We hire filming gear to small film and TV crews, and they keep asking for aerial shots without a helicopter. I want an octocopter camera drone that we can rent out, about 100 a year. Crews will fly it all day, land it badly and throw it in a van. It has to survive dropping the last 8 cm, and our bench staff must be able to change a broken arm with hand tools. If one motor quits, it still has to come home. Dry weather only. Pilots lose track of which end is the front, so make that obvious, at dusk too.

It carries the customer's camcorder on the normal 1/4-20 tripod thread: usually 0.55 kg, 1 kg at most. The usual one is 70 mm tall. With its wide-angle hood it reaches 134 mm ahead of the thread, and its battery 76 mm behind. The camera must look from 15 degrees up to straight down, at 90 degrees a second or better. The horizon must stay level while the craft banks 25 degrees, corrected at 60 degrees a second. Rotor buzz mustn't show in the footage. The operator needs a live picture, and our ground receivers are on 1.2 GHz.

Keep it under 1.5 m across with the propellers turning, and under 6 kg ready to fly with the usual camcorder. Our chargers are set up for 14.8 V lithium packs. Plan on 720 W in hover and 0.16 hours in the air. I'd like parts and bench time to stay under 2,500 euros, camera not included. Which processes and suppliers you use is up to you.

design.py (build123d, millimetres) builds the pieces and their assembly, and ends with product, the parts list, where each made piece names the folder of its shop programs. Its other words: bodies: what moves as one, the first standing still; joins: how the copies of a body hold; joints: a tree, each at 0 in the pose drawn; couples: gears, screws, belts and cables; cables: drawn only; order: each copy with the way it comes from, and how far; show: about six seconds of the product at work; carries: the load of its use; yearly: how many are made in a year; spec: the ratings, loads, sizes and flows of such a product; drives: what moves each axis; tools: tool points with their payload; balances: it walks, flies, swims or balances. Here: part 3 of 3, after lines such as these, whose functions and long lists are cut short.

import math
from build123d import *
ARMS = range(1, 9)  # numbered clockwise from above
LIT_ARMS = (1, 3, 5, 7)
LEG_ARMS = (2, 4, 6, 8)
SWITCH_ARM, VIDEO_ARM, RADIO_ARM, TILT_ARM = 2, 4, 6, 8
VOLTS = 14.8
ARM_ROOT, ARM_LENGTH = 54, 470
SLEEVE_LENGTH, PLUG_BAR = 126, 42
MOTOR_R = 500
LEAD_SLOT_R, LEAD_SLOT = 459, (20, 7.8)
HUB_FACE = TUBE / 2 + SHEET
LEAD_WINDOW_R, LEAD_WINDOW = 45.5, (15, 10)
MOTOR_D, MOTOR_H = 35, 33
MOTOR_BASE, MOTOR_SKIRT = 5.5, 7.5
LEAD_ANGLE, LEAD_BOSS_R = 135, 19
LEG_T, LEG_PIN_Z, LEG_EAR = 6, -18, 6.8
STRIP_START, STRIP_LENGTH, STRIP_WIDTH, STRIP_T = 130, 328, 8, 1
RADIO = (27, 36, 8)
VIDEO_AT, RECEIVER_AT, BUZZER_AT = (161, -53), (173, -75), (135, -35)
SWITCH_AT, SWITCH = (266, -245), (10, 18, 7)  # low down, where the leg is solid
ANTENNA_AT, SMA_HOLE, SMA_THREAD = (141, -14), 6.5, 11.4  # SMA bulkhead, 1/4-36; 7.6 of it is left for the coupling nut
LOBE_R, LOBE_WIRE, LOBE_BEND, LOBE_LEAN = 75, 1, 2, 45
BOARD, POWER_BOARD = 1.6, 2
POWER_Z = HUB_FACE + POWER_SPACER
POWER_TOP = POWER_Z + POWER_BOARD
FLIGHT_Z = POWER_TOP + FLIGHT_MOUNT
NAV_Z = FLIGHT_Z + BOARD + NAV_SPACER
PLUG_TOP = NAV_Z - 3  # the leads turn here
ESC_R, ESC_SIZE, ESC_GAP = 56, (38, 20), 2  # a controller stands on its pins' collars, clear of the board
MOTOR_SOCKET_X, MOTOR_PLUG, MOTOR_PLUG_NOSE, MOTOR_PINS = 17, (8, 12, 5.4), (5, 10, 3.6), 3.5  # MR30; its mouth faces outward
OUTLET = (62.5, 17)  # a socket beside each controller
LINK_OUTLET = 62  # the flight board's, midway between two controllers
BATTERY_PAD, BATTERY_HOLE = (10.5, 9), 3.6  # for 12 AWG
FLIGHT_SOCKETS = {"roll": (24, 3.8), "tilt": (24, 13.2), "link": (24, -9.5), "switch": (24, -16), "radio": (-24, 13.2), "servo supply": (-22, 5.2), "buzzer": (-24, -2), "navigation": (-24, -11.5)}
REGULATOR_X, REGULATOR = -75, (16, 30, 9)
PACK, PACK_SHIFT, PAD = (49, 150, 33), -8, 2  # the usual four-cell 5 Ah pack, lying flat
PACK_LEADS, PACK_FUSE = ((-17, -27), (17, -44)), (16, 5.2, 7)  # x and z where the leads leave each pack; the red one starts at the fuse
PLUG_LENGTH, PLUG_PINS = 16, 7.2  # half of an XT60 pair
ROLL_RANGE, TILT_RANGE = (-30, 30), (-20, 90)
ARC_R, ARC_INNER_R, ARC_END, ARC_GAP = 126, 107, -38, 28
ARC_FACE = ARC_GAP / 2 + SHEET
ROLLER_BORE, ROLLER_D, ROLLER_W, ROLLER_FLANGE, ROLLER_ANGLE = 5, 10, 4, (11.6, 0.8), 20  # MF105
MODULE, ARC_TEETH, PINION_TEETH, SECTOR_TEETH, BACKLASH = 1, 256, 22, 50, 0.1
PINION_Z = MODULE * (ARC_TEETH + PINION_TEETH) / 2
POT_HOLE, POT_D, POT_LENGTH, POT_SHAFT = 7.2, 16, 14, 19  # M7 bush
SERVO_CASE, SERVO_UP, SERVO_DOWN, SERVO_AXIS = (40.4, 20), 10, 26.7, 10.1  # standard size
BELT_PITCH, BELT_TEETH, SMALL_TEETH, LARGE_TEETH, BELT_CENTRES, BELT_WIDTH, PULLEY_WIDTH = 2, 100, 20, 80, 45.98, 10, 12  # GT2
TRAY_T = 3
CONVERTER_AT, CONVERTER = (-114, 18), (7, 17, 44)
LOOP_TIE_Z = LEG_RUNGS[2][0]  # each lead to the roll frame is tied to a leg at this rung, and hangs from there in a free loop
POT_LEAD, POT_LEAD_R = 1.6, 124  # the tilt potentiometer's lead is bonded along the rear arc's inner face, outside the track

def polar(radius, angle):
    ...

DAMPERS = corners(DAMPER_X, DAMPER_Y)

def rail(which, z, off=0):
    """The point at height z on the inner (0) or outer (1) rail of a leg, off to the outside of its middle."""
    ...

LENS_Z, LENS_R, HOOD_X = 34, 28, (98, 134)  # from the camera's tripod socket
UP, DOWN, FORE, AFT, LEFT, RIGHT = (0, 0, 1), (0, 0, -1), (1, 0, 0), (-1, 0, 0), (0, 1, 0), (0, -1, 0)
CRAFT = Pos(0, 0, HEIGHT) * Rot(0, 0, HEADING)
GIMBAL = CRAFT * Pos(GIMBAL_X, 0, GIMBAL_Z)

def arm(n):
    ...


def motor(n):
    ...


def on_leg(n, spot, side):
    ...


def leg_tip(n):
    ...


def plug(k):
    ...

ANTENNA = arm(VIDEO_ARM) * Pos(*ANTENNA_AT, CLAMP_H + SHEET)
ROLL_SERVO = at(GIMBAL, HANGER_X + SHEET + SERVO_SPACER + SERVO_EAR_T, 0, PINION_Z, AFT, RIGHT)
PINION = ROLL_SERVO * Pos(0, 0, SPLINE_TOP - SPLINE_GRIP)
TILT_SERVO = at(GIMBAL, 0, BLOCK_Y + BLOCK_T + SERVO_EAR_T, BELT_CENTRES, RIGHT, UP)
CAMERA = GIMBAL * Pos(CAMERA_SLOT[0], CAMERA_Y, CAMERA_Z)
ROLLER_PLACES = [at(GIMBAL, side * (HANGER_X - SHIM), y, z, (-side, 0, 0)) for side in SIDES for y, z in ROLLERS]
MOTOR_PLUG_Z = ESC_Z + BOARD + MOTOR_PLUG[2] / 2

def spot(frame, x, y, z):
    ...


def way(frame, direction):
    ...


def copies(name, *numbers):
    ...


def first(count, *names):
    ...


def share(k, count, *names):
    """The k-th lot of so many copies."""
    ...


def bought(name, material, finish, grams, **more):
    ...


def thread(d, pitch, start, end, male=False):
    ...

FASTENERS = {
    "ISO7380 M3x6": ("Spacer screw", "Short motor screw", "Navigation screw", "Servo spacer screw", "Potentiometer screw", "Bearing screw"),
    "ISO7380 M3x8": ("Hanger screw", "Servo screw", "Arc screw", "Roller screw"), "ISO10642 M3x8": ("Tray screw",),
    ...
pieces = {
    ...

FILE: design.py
    "Camera screw": bought("camera thumb screw 1/4-20 UNC, head 25", "aluminium", "aluminium", 10, threads=[thread(6.35, 1.27, (0, 0, 0), (0, 0, -TRAY_T - PAD - 4.5), True)]),
    **{name: {"bought": size, "finish": "stainless steel", "material": "stainless steel 304"} for size, names in FASTENERS.items() for name in names},
}

ARM_COPIES = dict(zip(ARMS, ("Front arm-1", "Arm-1", "Arm-2", "Arm-3", "Rear arm-1", "Arm-4", "Arm-5", "Arm-6")))
PROPELLERS = {n: f"{'Clockwise' if n % 2 else 'Anticlockwise'} propeller-{(n + 1) // 2}" for n in ARMS}
LAMP_COPIES = ("Red lamps-1", "White lamps-1", "Green lamps-1", "White lamps-2")
TURNING = ("Motor bell", "Motor magnets", "Motor shaft", "Motor circlip")
CAMERA_COPIES = first(1, "Camera body", "Camera lens")
COUPLING_COPIES = first(1, "Driving coupling hub", "Coupling disc", "Driven coupling hub")

bodies = {
    "frame": ["Hub plate-1"],
    **{f"rotor {n}": [f"{name}-{n}" for name in (*TURNING, "Propeller hub", "Propeller washer", "Propeller nut")] + [PROPELLERS[n]] + share(n, 4, "Hub screw") for n in ARMS},
    "roll frame": first(1, "Front arc", "Rear arc", "Drive block", "Sensor block", "Tilt potentiometer", "Belt", "Stop pin", "Video converter") + ["Servo case-2"]
    + first(2, "Arc spacer", "Tilt bearing outer ring", "Potentiometer screw") + first(12, "Arc screw") + copies("Servo screw", 5, 6, 7, 8) + copies("Servo washer", 5, 6, 7, 8),
    "tray": first(1, "Camera tray", "Large pulley", "Camera pad", "Camera screw", "Tilt potentiometer rotor", "Collar set screw") + CAMERA_COPIES
    + first(1, "Drive stub", "Sensor stub", "Bearing washer", "Bearing screw") + first(2, "Tilt bearing inner ring") + first(3, "Pulley screw", "Stub screw", "Stub nut"),
    "roll pinion": first(1, "Roll pinion", "Servo output", "Pinion screw", "Roll potentiometer shaft") + COUPLING_COPIES + first(2, "Pinion set screw"),
    "small pulley": ["Small pulley-1", "Servo output-2", "Spline screw-1"],
    **{f"roller {k}": [f"Roller-{k}"] for k in range(1, 7)},
}

# Every steel screw in tapped metal takes medium thread-locker, which is not listed as a join
joins = [
    *[[f"Motor controller-{n}", "Power board-1", "solder"] for n in ARMS],
    *[[f"Motor plug-{n}", f"Motor controller-{n}", "press"] for n in ARMS],
    *[[f"Arm sleeve-{k + 1}", ARM_COPIES[n], "glue"] for k, n in enumerate(LEG_ARMS)],
    *[[f"Arm plug-{n}", ARM_COPIES[n], "glue"] for n in ARMS],
    *[[f"Light strip-{k + 1}", ARM_COPIES[n], "glue"] for k, n in enumerate(LIT_ARMS)],
    *[[f"Lead bush-{n}", ARM_COPIES[n], "glue"] for n in ARMS],
    *[[f"Cable tie-{2 * k + j}", ARM_COPIES[n], "tie"] for k, n in enumerate(LIT_ARMS) for j in (1, 2)],
    *[["Transmitter tie-1", held, "tie"] for held in ("Video transmitter-1", "Leg-2")],
    *[[lobe_copy, pole, "solder"] for lobe_copy in first(4, "Antenna lobe") for pole in ("Antenna feed-1", "Antenna tip-1")],
    *[[f"Battery strap-{k}", held, "tie"] for k in (1, 2) for held in ("Battery-1", "Battery-2")],
    ["Video transmitter-1", "Leg-2", "glue"], ["Radio receiver-1", "Leg-3", "glue"], ["Buzzer-1", "Leg-3", "glue"], ["Safety switch-1", "Leg-1", "glue"],
    *[[f"Pack fuse-{k}", f"Battery-{k}", "glue"] for k in (1, 2)],
    ["Servo regulator-1", "Hub plate-1", "glue"], ["Video converter-1", "Rear arc-1", "glue"],
    ["Battery pad-1", "Battery tray-1", "glue"], ["Camera pad-1", "Camera tray-1", "glue"],
    ["Tilt bearing outer ring-1", "Drive block-1", "press"], ["Tilt bearing outer ring-2", "Sensor block-1", "press"], ["Stop pin-1", "Drive block-1", "press"],
]

AHEAD, ACROSS = way(CRAFT, FORE), way(CRAFT, LEFT)


def hinge(name, on, moves, place, axis, **more):
    return {"name": name, "type": "hinge", "on": on, "moves": moves, "at": spot(place, 0, 0, 0), "axis": list(axis), **more}


joints = [
    *[hinge(f"rotor {n}", "frame", f"rotor {n}", motor(n) * Pos(0, 0, MOTOR_H / 2), UP) for n in ARMS],
    # The gimbal has its whole range in flight; the controller levels it for landing.
    hinge("roll", "frame", "roll frame", GIMBAL, AHEAD, range=list(ROLL_RANGE)),
    hinge("tilt", "roll frame", "tray", GIMBAL, ACROSS, range=list(TILT_RANGE)),
    hinge("roll pinion", "frame", "roll pinion", PINION, AHEAD),
    hinge("small pulley", "roll frame", "small pulley", TILT_SERVO * Pos(0, 0, SERVO_UP), ACROSS),
    *[hinge(f"roller {k + 1}", "frame", f"roller {k + 1}", place * Pos(0, 0, ROLLER_W / 2), AHEAD) for k, place in enumerate(ROLLER_PLACES)],
]

couples = [
    {"follows": "roll pinion", "drive": "roll", "ratio": -ARC_TEETH / PINION_TEETH, "between": ["Roll pinion-1", "Front arc-1"]},
    {"follows": "small pulley", "drive": "tilt", "ratio": LARGE_TEETH / SMALL_TEETH, "between": ["Small pulley-1", "Large pulley-1"], "belt": "Belt-1"},
    *[{"follows": f"roller {k}", "drive": "roll", "between": [f"Roller-{k}", "Front arc-1" if k < 4 else "Rear arc-1"], "friction": True, "crossed": k % 3 > 0} for k in range(1, 7)],
]

# A motor gives 0.016 N m an ampere. A servo gives 1 N m at stall and a third of it for good, less a tenth in the teeth or a twentieth in the belt.
drives = [
    *[{"joint": f"rotor {n}", "by": [f"Motor stator-{n}", f"Motor magnets-{n}"], "rated": 0.25, "peak": 0.4, "speed": 45000} for n in ARMS],
    {"joint": "roll", "by": ["Servo case-1", "Servo output-1"], "rated": 3.4, "peak": 10, "speed": 70},
    {"joint": "tilt", "by": ["Servo case-2", "Servo output-2"], "rated": 1.25, "peak": 3.8, "speed": 120},
]


def put(names, direction=UP, travel=30, frame=CRAFT):
    return {"put": [names] if isinstance(names, str) else list(names), "from": way(frame, direction), "travel": travel}


def slip_in(name, frame, *moves):
    return {"put": [name], "path": [way(frame, move) for move in moves]}


def group(name, *steps):
    return {"group": name, "steps": list(steps)}


def start(*names):
    return {"put": list(names)}


def leg_steps(k, n):
    pair = (2 * k - 1, 2 * k)
    return [put(f"Leg-{k}", RIGHT, 20, arm(n)), put(copies("Leg screw", *pair), RIGHT, 20, arm(n)), put(f"Foot-{k}", DOWN, 30, leg_tip(n)),
            put(f"Foot screw-{k}", RIGHT, 20, arm(n)), put(f"Foot nut-{k}", LEFT, 10, arm(n))]


def arm_steps(n):
    """An arm is finished on the bench: its leads are drawn through the empty bore, and their plug is soldered on."""
    sleeve = [put(f"Arm sleeve-{LEG_ARMS.index(n) + 1}", AFT, SLEEVE_LENGTH + 5, arm(n))] if n in LEG_ARMS else []
    motor_unit = share(n, 1, "Motor base", "Motor stator", "Motor windings", *TURNING) + share(n, 2, "Motor bearing")
    return group(f"arm {n}", start(ARM_COPIES[n]), *sleeve, put(f"Arm plug-{n}", FORE, PLUG_BAR + 5, arm(n)), put(f"Lead bush-{n}", LEFT, 10, arm(n)),
                 put(f"Motor plate-{n}"), put(motor_unit), put(share(n, 2, "Motor washer"), DOWN), put(share(n, 2, "Long motor screw", "Short motor screw"), DOWN),
                 put(f"Propeller hub-{n}"), put(share(n, 4, "Hub screw")), put(f"Arm seat-{2 * n - 1}", LEFT, 10, arm(n)), put(f"Arm seat-{2 * n}", RIGHT, 10, arm(n)))


def roller_unit(k):
    return share(k, 1, "Roller", "Roller inner ring")


order = [
    start("Hub plate-1"), put(first(4, "Lower grommet"), UP, 10), put(first(4, "Damper post"), DOWN), put(first(4, "Damper screw")),
    *[arm_steps(n) for n in ARMS], *[put(f"@arm {n}") for n in ARMS],
    group("upper plate", start("Hub plate-2"), put(first(4, "Upper grommet", "Wide grommet"), UP, 10), put(first(4, "Dome post", "Power spacer")), put(first(8, "Spacer screw"), DOWN)),
    put("@upper plate"), put(first(32, "Arm bolt"), DOWN), put(first(32, "Arm nut")),
    put(first(8, "Clamp shoe"), DOWN), put(first(8, "Clamp cap")), put("Antenna bracket-1"), put(first(16, "Clamp screw")),
    *[step for k, n in enumerate(LEG_ARMS) for step in leg_steps(k + 1, n)],
    *[put([f"Light strip-{k + 1}", name], DOWN) for k, name in enumerate(LAMP_COPIES)], {"put": first(8, "Cable tie"), "in_place": "tied"},
    put("Video transmitter-1", RIGHT, 20, arm(VIDEO_ARM)), {"put": ["Transmitter tie-1"], "in_place": "tied"},
    put("Safety switch-1", LEFT, 20, arm(SWITCH_ARM)),
    put(first(1, "Radio receiver", "Buzzer"), LEFT, 20, arm(RADIO_ARM)), put("Servo regulator-1", DOWN),
    group("power board", start("Power board-1"), put(first(8, "Motor controller"))), put("@power board", UP, 120),
    *[put(f"Motor plug-{n}", FORE, 10, arm(n)) for n in ARMS],
    put(first(4, "Board damper")), put("Flight board-1"), put(first(4, "Navigation spacer")), put("Navigation board-1"), put(first(4, "Navigation screw")),
    group("drive block", start("Drive block-1"), put(["Tilt bearing outer ring-1", "Tilt bearing inner ring-1"], RIGHT), put("Stop pin-1", RIGHT)),
    group("sensor block", start("Sensor block-1"), put(["Tilt bearing outer ring-2", "Tilt bearing inner ring-2"], LEFT)),
    *[group(f"axle {k}", start(f"Roller axle-{k}"), put(roller_unit(k), FORE), put(f"Roller shim-{k}", FORE)) for k in (1, 2, 3)],
    group("front hanger", start("Front hanger-1"), put(first(4, "Servo spacer"), FORE), put(first(4, "Servo spacer screw"), AFT),
          put(["Servo case-1", "Servo output-1"], FORE), put(first(4, "Servo washer"), FORE), put(first(4, "Servo screw"), FORE),
          put("Roll pinion-1", AFT), put("Pinion screw-1", AFT), put(COUPLING_COPIES, AFT), put("Pinion set screw-1"),
          *[put(f"@axle {k}", AFT) for k in (1, 2, 3)], put(first(3, "Roller washer"), FORE), put(first(3, "Roller screw"), FORE),
          put(first(2, "Hanger bar"), AFT), put(copies("Hanger screw", 1, 2), FORE)),
    group("rear hanger", start("Rear hanger-1"), put(["Roll potentiometer-1", "Roll potentiometer shaft-1"], AFT), put("Potentiometer nut-1", FORE)),
    group("deck", start("Battery tray-1"), put(first(4, "Gimbal damper"), DOWN, 10)),
    group("gimbal", start("Camera tray-1"), put("Drive stub-1", RIGHT, 40), put("Sensor stub-1", LEFT, 40), put("Large pulley-1", LEFT, 40),
          put(first(3, "Pulley screw"), RIGHT), put(first(3, "Stub screw"), LEFT), put(first(3, "Stub nut"), RIGHT, 40),
          put("Small pulley-1", LEFT), {"put": ["Belt-1"], "in_place": "wound"},  # the endless belt is looped over the flanges while the small pulley is off its spline
          put("@drive block", LEFT), put("Bearing washer-1", LEFT), put("Bearing screw-1", LEFT),
          put(["Servo case-2", "Servo output-2"], LEFT), put("Spline screw-1", RIGHT),
          put(copies("Servo washer", 5, 6, 7, 8), LEFT), put(copies("Servo screw", 5, 6, 7, 8), LEFT), put("@sensor block", RIGHT),
          put(["Tilt potentiometer-1", "Tilt potentiometer rotor-1"], RIGHT), put(first(2, "Potentiometer screw"), RIGHT), put("Collar set screw-1", UP, 10),
          put("Rear arc-1", AFT, 80), put(first(2, "Arc spacer"), FORE), put(copies("Arc screw", *range(7, 13)), AFT),
          put("Front arc-1", FORE), put(first(6, "Arc screw"), FORE), put("Video converter-1", AFT),
          put("@front hanger", FORE, 50), *[put(roller_unit(k), AFT) for k in (4, 5, 6)], put(share(2, 3, "Roller shim"), AFT),
          put("@rear hanger", AFT), put(share(2, 3, "Roller washer"), AFT), put(share(2, 3, "Roller screw") + copies("Hanger screw", 3, 4), AFT),
          put("Pinion set screw-2"), put("@deck"), put(first(4, "Tray screw"), UP, 60), put("Battery pad-1", UP, 60)),
    put("@gimbal", DOWN, 60), *[slip_in(f"{name}-{k + 1}", CRAFT, (0, 0, -15), (x, 0, 0)) for name in ("Damper washer", "Post screw") for k, (x, y) in enumerate(DAMPERS)],
    put("Dome-1", UP, 100), put(first(4, "Dome washer")), put(first(4, "Dome screw")),
    group("antenna", start(*first(1, "Antenna plug", "Antenna coax", "Antenna coupler", "Antenna stem", "Antenna feed", "Antenna insulator", "Antenna tip")),
          *[put(f"Antenna lobe-{k + 1}", FORE, LOBE_R + 5, ANTENNA * Rot(0, 0, 90 * k)) for k in range(4)]),
    put("@antenna"), slip_in("Antenna nut-1", ANTENNA, (0, 0, -SMA_THREAD), (0, -40, 0)),
    *[step for k in (1, 2) for step in (group(f"pack {k}", start(f"Battery-{k}"), put(f"Pack fuse-{k}", RIGHT, 10)), put(f"@pack {k}", RIGHT, 170))], {"put": first(2, "Battery strap"), "in_place": "tied"},
    *[put([f"Battery socket-{k}", f"Battery plug-{k}"], RIGHT) for k in (1, 2)],
    put("Camera pad-1", UP, 10), put(CAMERA_COPIES, FORE, 120), put("Camera screw-1", DOWN, 15),
    put(PROPELLERS.values()), put(first(8, "Propeller washer")), put(first(8, "Propeller nut")),
]


def bends(points, radius):
    """The ends of a run through these corners, and the points where each bend starts and ends, with the way that it runs there."""
    points = [Vector(p) for p in points]
    ways = [(b - a).normalized() for a, b in zip(points, points[1:])]
    run = [(points[0], ways[0])]
    for corner, a, b in zip(points[1:], ways, ways[1:]):
        reach = radius * math.tan(math.radians(a.get_angle(b)) / 2)
        run += [(corner - a * reach, a), (corner + b * reach, b)]
    return run + [(points[-1], ways[-1])]


def cable(d, colour, *runs, bend=3.4):
    """Each run is a body and the corners of the cable's way on it; between two runs it hangs free."""
    through = [[body, [round(v, 2) for v in p], [round(v, 3) for v in w]] for body, points in runs for p, w in bends(points, bend * d)]
    return {"d": d, "finish": f"{colour} rubber", "through": through}


def points(frame, *corners_of_way, shift=(0, 0, 0)):
    return [Vector(spot(frame, *p)) + Vector(way(frame, shift)) for p in corners_of_way]


def wedge(angle):
    return CRAFT * Rot(0, 0, angle)


def motor_lead(n, k):
    """Through the arm, up through the plate's window, out under the power board, and back into its plug."""
    stack, (y, z) = 2.3 * k, ((1.2 * k, 0.7) if k else (0, -1.4))
    boss_x, boss_y = polar(LEAD_BOSS_R, LEAD_ANGLE)
    out, rise, mouth = HUB_FACE + MOTOR_SKIRT / 2 + stack, LEAD_WINDOW_R - 1.5, ESC_R + MOTOR_SOCKET_X + MOTOR_PLUG[0]
    return cable(2.2, "black", ("frame", points(
        arm(n), (MOTOR_R + boss_x, boss_y, out), (MOTOR_R + boss_x - 6, boss_y + 6, out - 1), (LEAD_SLOT_R + 10, 14, stack), (LEAD_SLOT_R - 3, 0, stack), (LEAD_SLOT_R - 40, y, z),
        (ARM_ROOT, y, z), (rise, 2 * y, z), (rise, 2 * y, 14.8), (mouth + 7.5, MOTOR_PINS * k, 11), (mouth + 7.5, MOTOR_PINS * k, MOTOR_PLUG_Z), (mouth, MOTOR_PINS * k, MOTOR_PLUG_Z))), bend=3.05)


def outlet(n, *beyond):
    """From the socket beside controller n, over the board's edge and down through the upper plate."""
    return points(arm(n), (*OUTLET, POWER_TOP), (*OUTLET, 31), (74, 26, 31), *beyond)


def twin(run, shift=(0.45, -0.3, 0.45)):
    return [cable(1.2, colour, ("frame", [p + Vector(shift) * side for p in run])) for colour, side in (("red", 1), ("black", -1))]

def from_flight(socket, angle, aside):
    """From a socket of the flight board, over its plug, down under the dome's deck, out to the window at that angle."""
    x, y = FLIGHT_SOCKETS[socket]
    return points(CRAFT, (x, y, FLIGHT_Z + BOARD), (x, y, PLUG_TOP)) + points(wedge(angle), (43, aside, PLUG_TOP), (43, aside, 29), (81, aside, 29))


def battery_leads(k, side, colour):
    pins = points(plug(k), (0, 0, PLUG_LENGTH), (0, 0, PLUG_LENGTH + 24), (0, 0, -PLUG_LENGTH), (0, 0, -PLUG_LENGTH - 22), shift=(0, side * PLUG_PINS / 2, 0))
    end, (x, z) = PACK_SHIFT - PACK[1] / 2, PACK_LEADS[k]
    leave = [(x, end - PACK_FUSE[2] * (side > 0), z), (x, end - 22, z)] + [(-22, end - 28, -38)] * k
    angle, middle = ((-22.5, (70, -78, -88)), (-157.5, (-78, -62, -104)))[k]
    rise = points(wedge(angle), (80, 0, -86 - 8 * k), (80, 0, 13.4), (26, 0, 13.4), shift=(0, side * 2.2 * (1 - 2 * k), 0))
    pad = points(CRAFT, (BATTERY_PAD[0] * (1 - 2 * k), side * BATTERY_PAD[1], POWER_Z - 2))
    return [cable(4, colour, ("frame", points(CRAFT, *leave, shift=(0, 0, 2.5 * side)) + pins[1::-1])),
            cable(4, colour, ("frame", pins[2:] + points(CRAFT, middle, shift=(0, 0, 2.5 * side)) + rise + pad))]


def down_leg(n, top, bottom):
    """Down the side of a leg's inner rail to the tie, and plumb from there into the loop."""
    (x0, z0), (x1, z1) = rail(0, top), rail(0, LOOP_TIE_Z)
    return points(arm(n), (x0, 0, z0), (x1, 0, z1), (x1, 0, bottom), shift=(0, -LEG_T / 2 - 1.2, 0))


SERVO_LEAD = (SERVO_AXIS, 0, 4 - SERVO_DOWN)
STRIP_FEED = ((74, 26, 0), (90, 17, 0), (100, 7.1, 0), (107, 7.1, 0), (116, 7.1, -7), (124, 0, -7), (STRIP_START + 4, 0, -7))

# Battery rail: two packs in parallel, 14.8 V, 49 A in hover and 200 A at most, through the XT60 plugs and 12 AWG leads to the power board.
#   The plugs are the isolators; the motors are armed and stopped by radio, once the switch on the leg is pressed in.
#   Each pack has a fuse at the root of its red lead, and every branch has its own. A cut-off would drop the craft, so there is none: the flight board measures the rail, so that its buzzer can warn of low cells.
#   Rotors 1 to 8: each 6 A in hover and 25 A for seconds, through a 30 A fuse, a 35 A controller, an MR30 plug and three 18 AWG silicone leads in the arm.
#   The throttle goes by I2C over the five-core link lead to a bus switch on the power board, and from there on a branch of its own to each controller's pins;
#   the flight board resets the switch to drop a branch that hangs. Gyros and barometer are on SPI. The ties along the leads are not drawn
#   Lights (4 x 0.15 A), video (0.3 A), servo regulator (2.5 A) and flight board (0.3 A): fused outlets of the power board.
# 6 V rail: the servo regulator, 8 A, through the flight board to the roll and tilt servos, 2.5 A each at stall; three-core leads with their pulses.
#   Each servo reads its potentiometer over a three-core lead.
# 5 V rail: the flight board's converter, 1 A: radio receiver, navigation board, buzzer and safety switch. 3.3 V rail: processor, gyros, accelerometers, barometer. The bus switch has its own regulator.
# Video: the camera runs on its own battery; its lead goes to the converter, thence to the transmitter (which feeds the converter) and by coax to the antenna.
cables = [
    *[motor_lead(n, k) for n in ARMS for k in (-1, 0, 1)],
    *[lead for k in range(2) for side, colour in ((1, "red"), (-1, "black")) for lead in battery_leads(k, side, colour)],
    *[lead for n in LIT_ARMS for lead in twin(outlet(n, *STRIP_FEED))],
    *twin(outlet(VIDEO_ARM, *STRIP_FEED[:3], (109, 7.1, 0), (109, 7.1, -11), (109, -12, -17), (126, -8, -38)) + points(on_leg(VIDEO_ARM, VIDEO_AT, -1), (-RADIO[0] / 2, 10, 4))),
    *twin(outlet(RADIO_ARM) + points(arm(RADIO_ARM), (74, 26, -19)) + points(CRAFT, (REGULATOR_X + 4, 26, -15), (REGULATOR_X + 4, REGULATOR[1] / 2, -12))),
    cable(2, "red", ("frame", from_flight("servo supply", 157.5, 3) + points(wedge(157.5), (81, 3, -24)) + points(CRAFT, (REGULATOR_X - 4, 10, -26), (REGULATOR_X - 4, 10, -HUB_FACE - REGULATOR[2])))),
    cable(2, "grey", ("frame", from_flight("link", -22.5, 0)[:3] + points(wedge(-22.5), (43, 0, 31), (LINK_OUTLET, 0, 31), (LINK_OUTLET, 0, POWER_TOP)))),
    cable(1.6, "grey", ("frame", points(CRAFT, *[(x, FLIGHT_SOCKETS["navigation"][1], z) for x, z in ((-24, FLIGHT_Z + BOARD), (-24, 52), (-36, 52), (-36, NAV_Z + 9), (-22, NAV_Z + 9), (-22, NAV_Z + BOARD))]))),
    cable(1.8, "#7a4a38", ("frame", from_flight("radio", 157.5, -2) + points(wedge(157.5), (81, -2, 2.5)) + points(arm(RADIO_ARM), (90, 17, 2.5), (100, 7, 2.5), (108, 7, 2.5), (110, 18, 2), (150, 18, 2), (160, 12, -30))
                           + points(on_leg(RADIO_ARM, RECEIVER_AT, 1), (0, -RADIO[1] / 2 - 10, 4), (0, -RADIO[1] / 2, 4)))),
    cable(1.4, "black", ("frame", from_flight("buzzer", 157.5, 0.5) + points(wedge(157.5), (81, 0.5, 0)) + points(arm(RADIO_ARM), (90, 17, 0), (100, 7, 0), (108, 7, -2.5), (112, 9, -30), (BUZZER_AT[0] - 7, 6, BUZZER_AT[1])))),
    cable(0.9, "black", ("frame", points(arm(RADIO_ARM), (RECEIVER_AT[0] - 15, 7, RECEIVER_AT[1] - 2), (124, 7, -80)))),  # the receiver's aerial
    cable(1.4, "grey", ("frame", from_flight("switch", -22.5, -6.5) + points(wedge(-22.5), (81, -6.5, -30))
                        + points(arm(SWITCH_ARM), (95, 24, -32), *[(rail(0, z)[0], LEG_T / 2 + 1.2, z) for z in (-40, -205)])
                        + points(on_leg(SWITCH_ARM, SWITCH_AT, 1), (0, -SWITCH[1] / 2 - 12, 2.5), (0, -SWITCH[1] / 2, 2.5)))),
    cable(2.5, "#b07850", ("frame", points(on_leg(VIDEO_ARM, VIDEO_AT, -1), (-6, RADIO[1] / 2, 5), (-6, RADIO[1] / 2 + 9, 5)) + points(ANTENNA, (0, 0, -SMA_THREAD - 10), (0, 0, -SMA_THREAD)))),
    cable(2, "black", ("frame", from_flight("roll", 22.5, -1.5) + points(wedge(22.5), (81, -1.5, -62)) + points(ROLL_SERVO, (30, 0, -44), (30, 0, SERVO_LEAD[2]), SERVO_LEAD))),
    cable(1.6, "black", ("frame", points(GIMBAL, (-28, -POT_D / 2, PINION_Z), (-28, -79, PINION_Z + 5), (36, -79, PINION_Z + 5)) + points(ROLL_SERVO, (26, -4, -6), (26, -4, -20), (SERVO_AXIS, -4, -20)))),
    cable(2, "black", ("frame", from_flight("tilt", 22.5, 2) + points(wedge(22.5), (81, 2, -30)) + down_leg(TILT_ARM, -36, -160)),  # a loop for the roll
          ("roll frame", points(GIMBAL, (14, 134, 52), (14, 134, 70)) + points(TILT_SERVO, (SERVO_AXIS + 14, 0, SERVO_LEAD[2]), SERVO_LEAD))),
    cable(POT_LEAD, "red", ("roll frame", points(GIMBAL, (-4, -123, 8.6), *[((POT_LEAD - ARC_GAP) / 2, *polar(POT_LEAD_R, a)) for a in range(166, 30, -8)],
                                                 (-4, 141, 80), (-4, 141, BELT_CENTRES + SERVO_AXIS)))),
    cable(2, "black", ("tray", points(CAMERA, (-30, -31, 20), (-30, -48, 26), (0, -62, 34))),
          ("roll frame", points(GIMBAL, (-12, -66, 14), (-20.5, -70, 52), (-20.5, -100, 68), (-20.5, -112, 56), (-20.5, -112, CONVERTER_AT[1] + CONVERTER[2] / 2)))),
    cable(2, "black", ("roll frame", points(GIMBAL, (-ARC_FACE - CONVERTER[0], -117, 30), (-30, -117, 30), (-30, -117, 18))),
          ("frame", down_leg(VIDEO_ARM, -95, -192)[::-1] + points(on_leg(VIDEO_ARM, VIDEO_AT, -1), (-RADIO[0] / 2 - 12, -8, 4), (-RADIO[0] / 2, -8, 4)))),
]


def spin(turns):
    return {f"rotor {n}": 360 * turns * (-1) ** n for n in ARMS}


product = {
    "name": "Octocopter camera drone",
    "yearly": 100,
    "pieces": pieces, "bodies": bodies, "joins": joins, "joints": joints, "couples": couples, "drives": drives, "order": order, "cables": cables,
    "tools": [{"on": "Camera tray-1", "at": spot(CAMERA, 20, 0, LENS_Z), "payload_kg": 1}],
    "balances": True,
    "carries": [{"on": ["Camera tray-1"], "newtons": 10}],
    "show": [{"move": {**spin(turns), "roll": roll, "tilt": tilt}, "seconds": 1.2, "steady": True}
             for turns, roll, tilt in ((2, 0, -20), (6, 20, -10), (10, -20, 0), (14, 0, 22), (18, 0, 0))],
    "spec": {"grams": 5000, "volts": VOLTS, "watts": 720, "run_hours": 0.16},
}
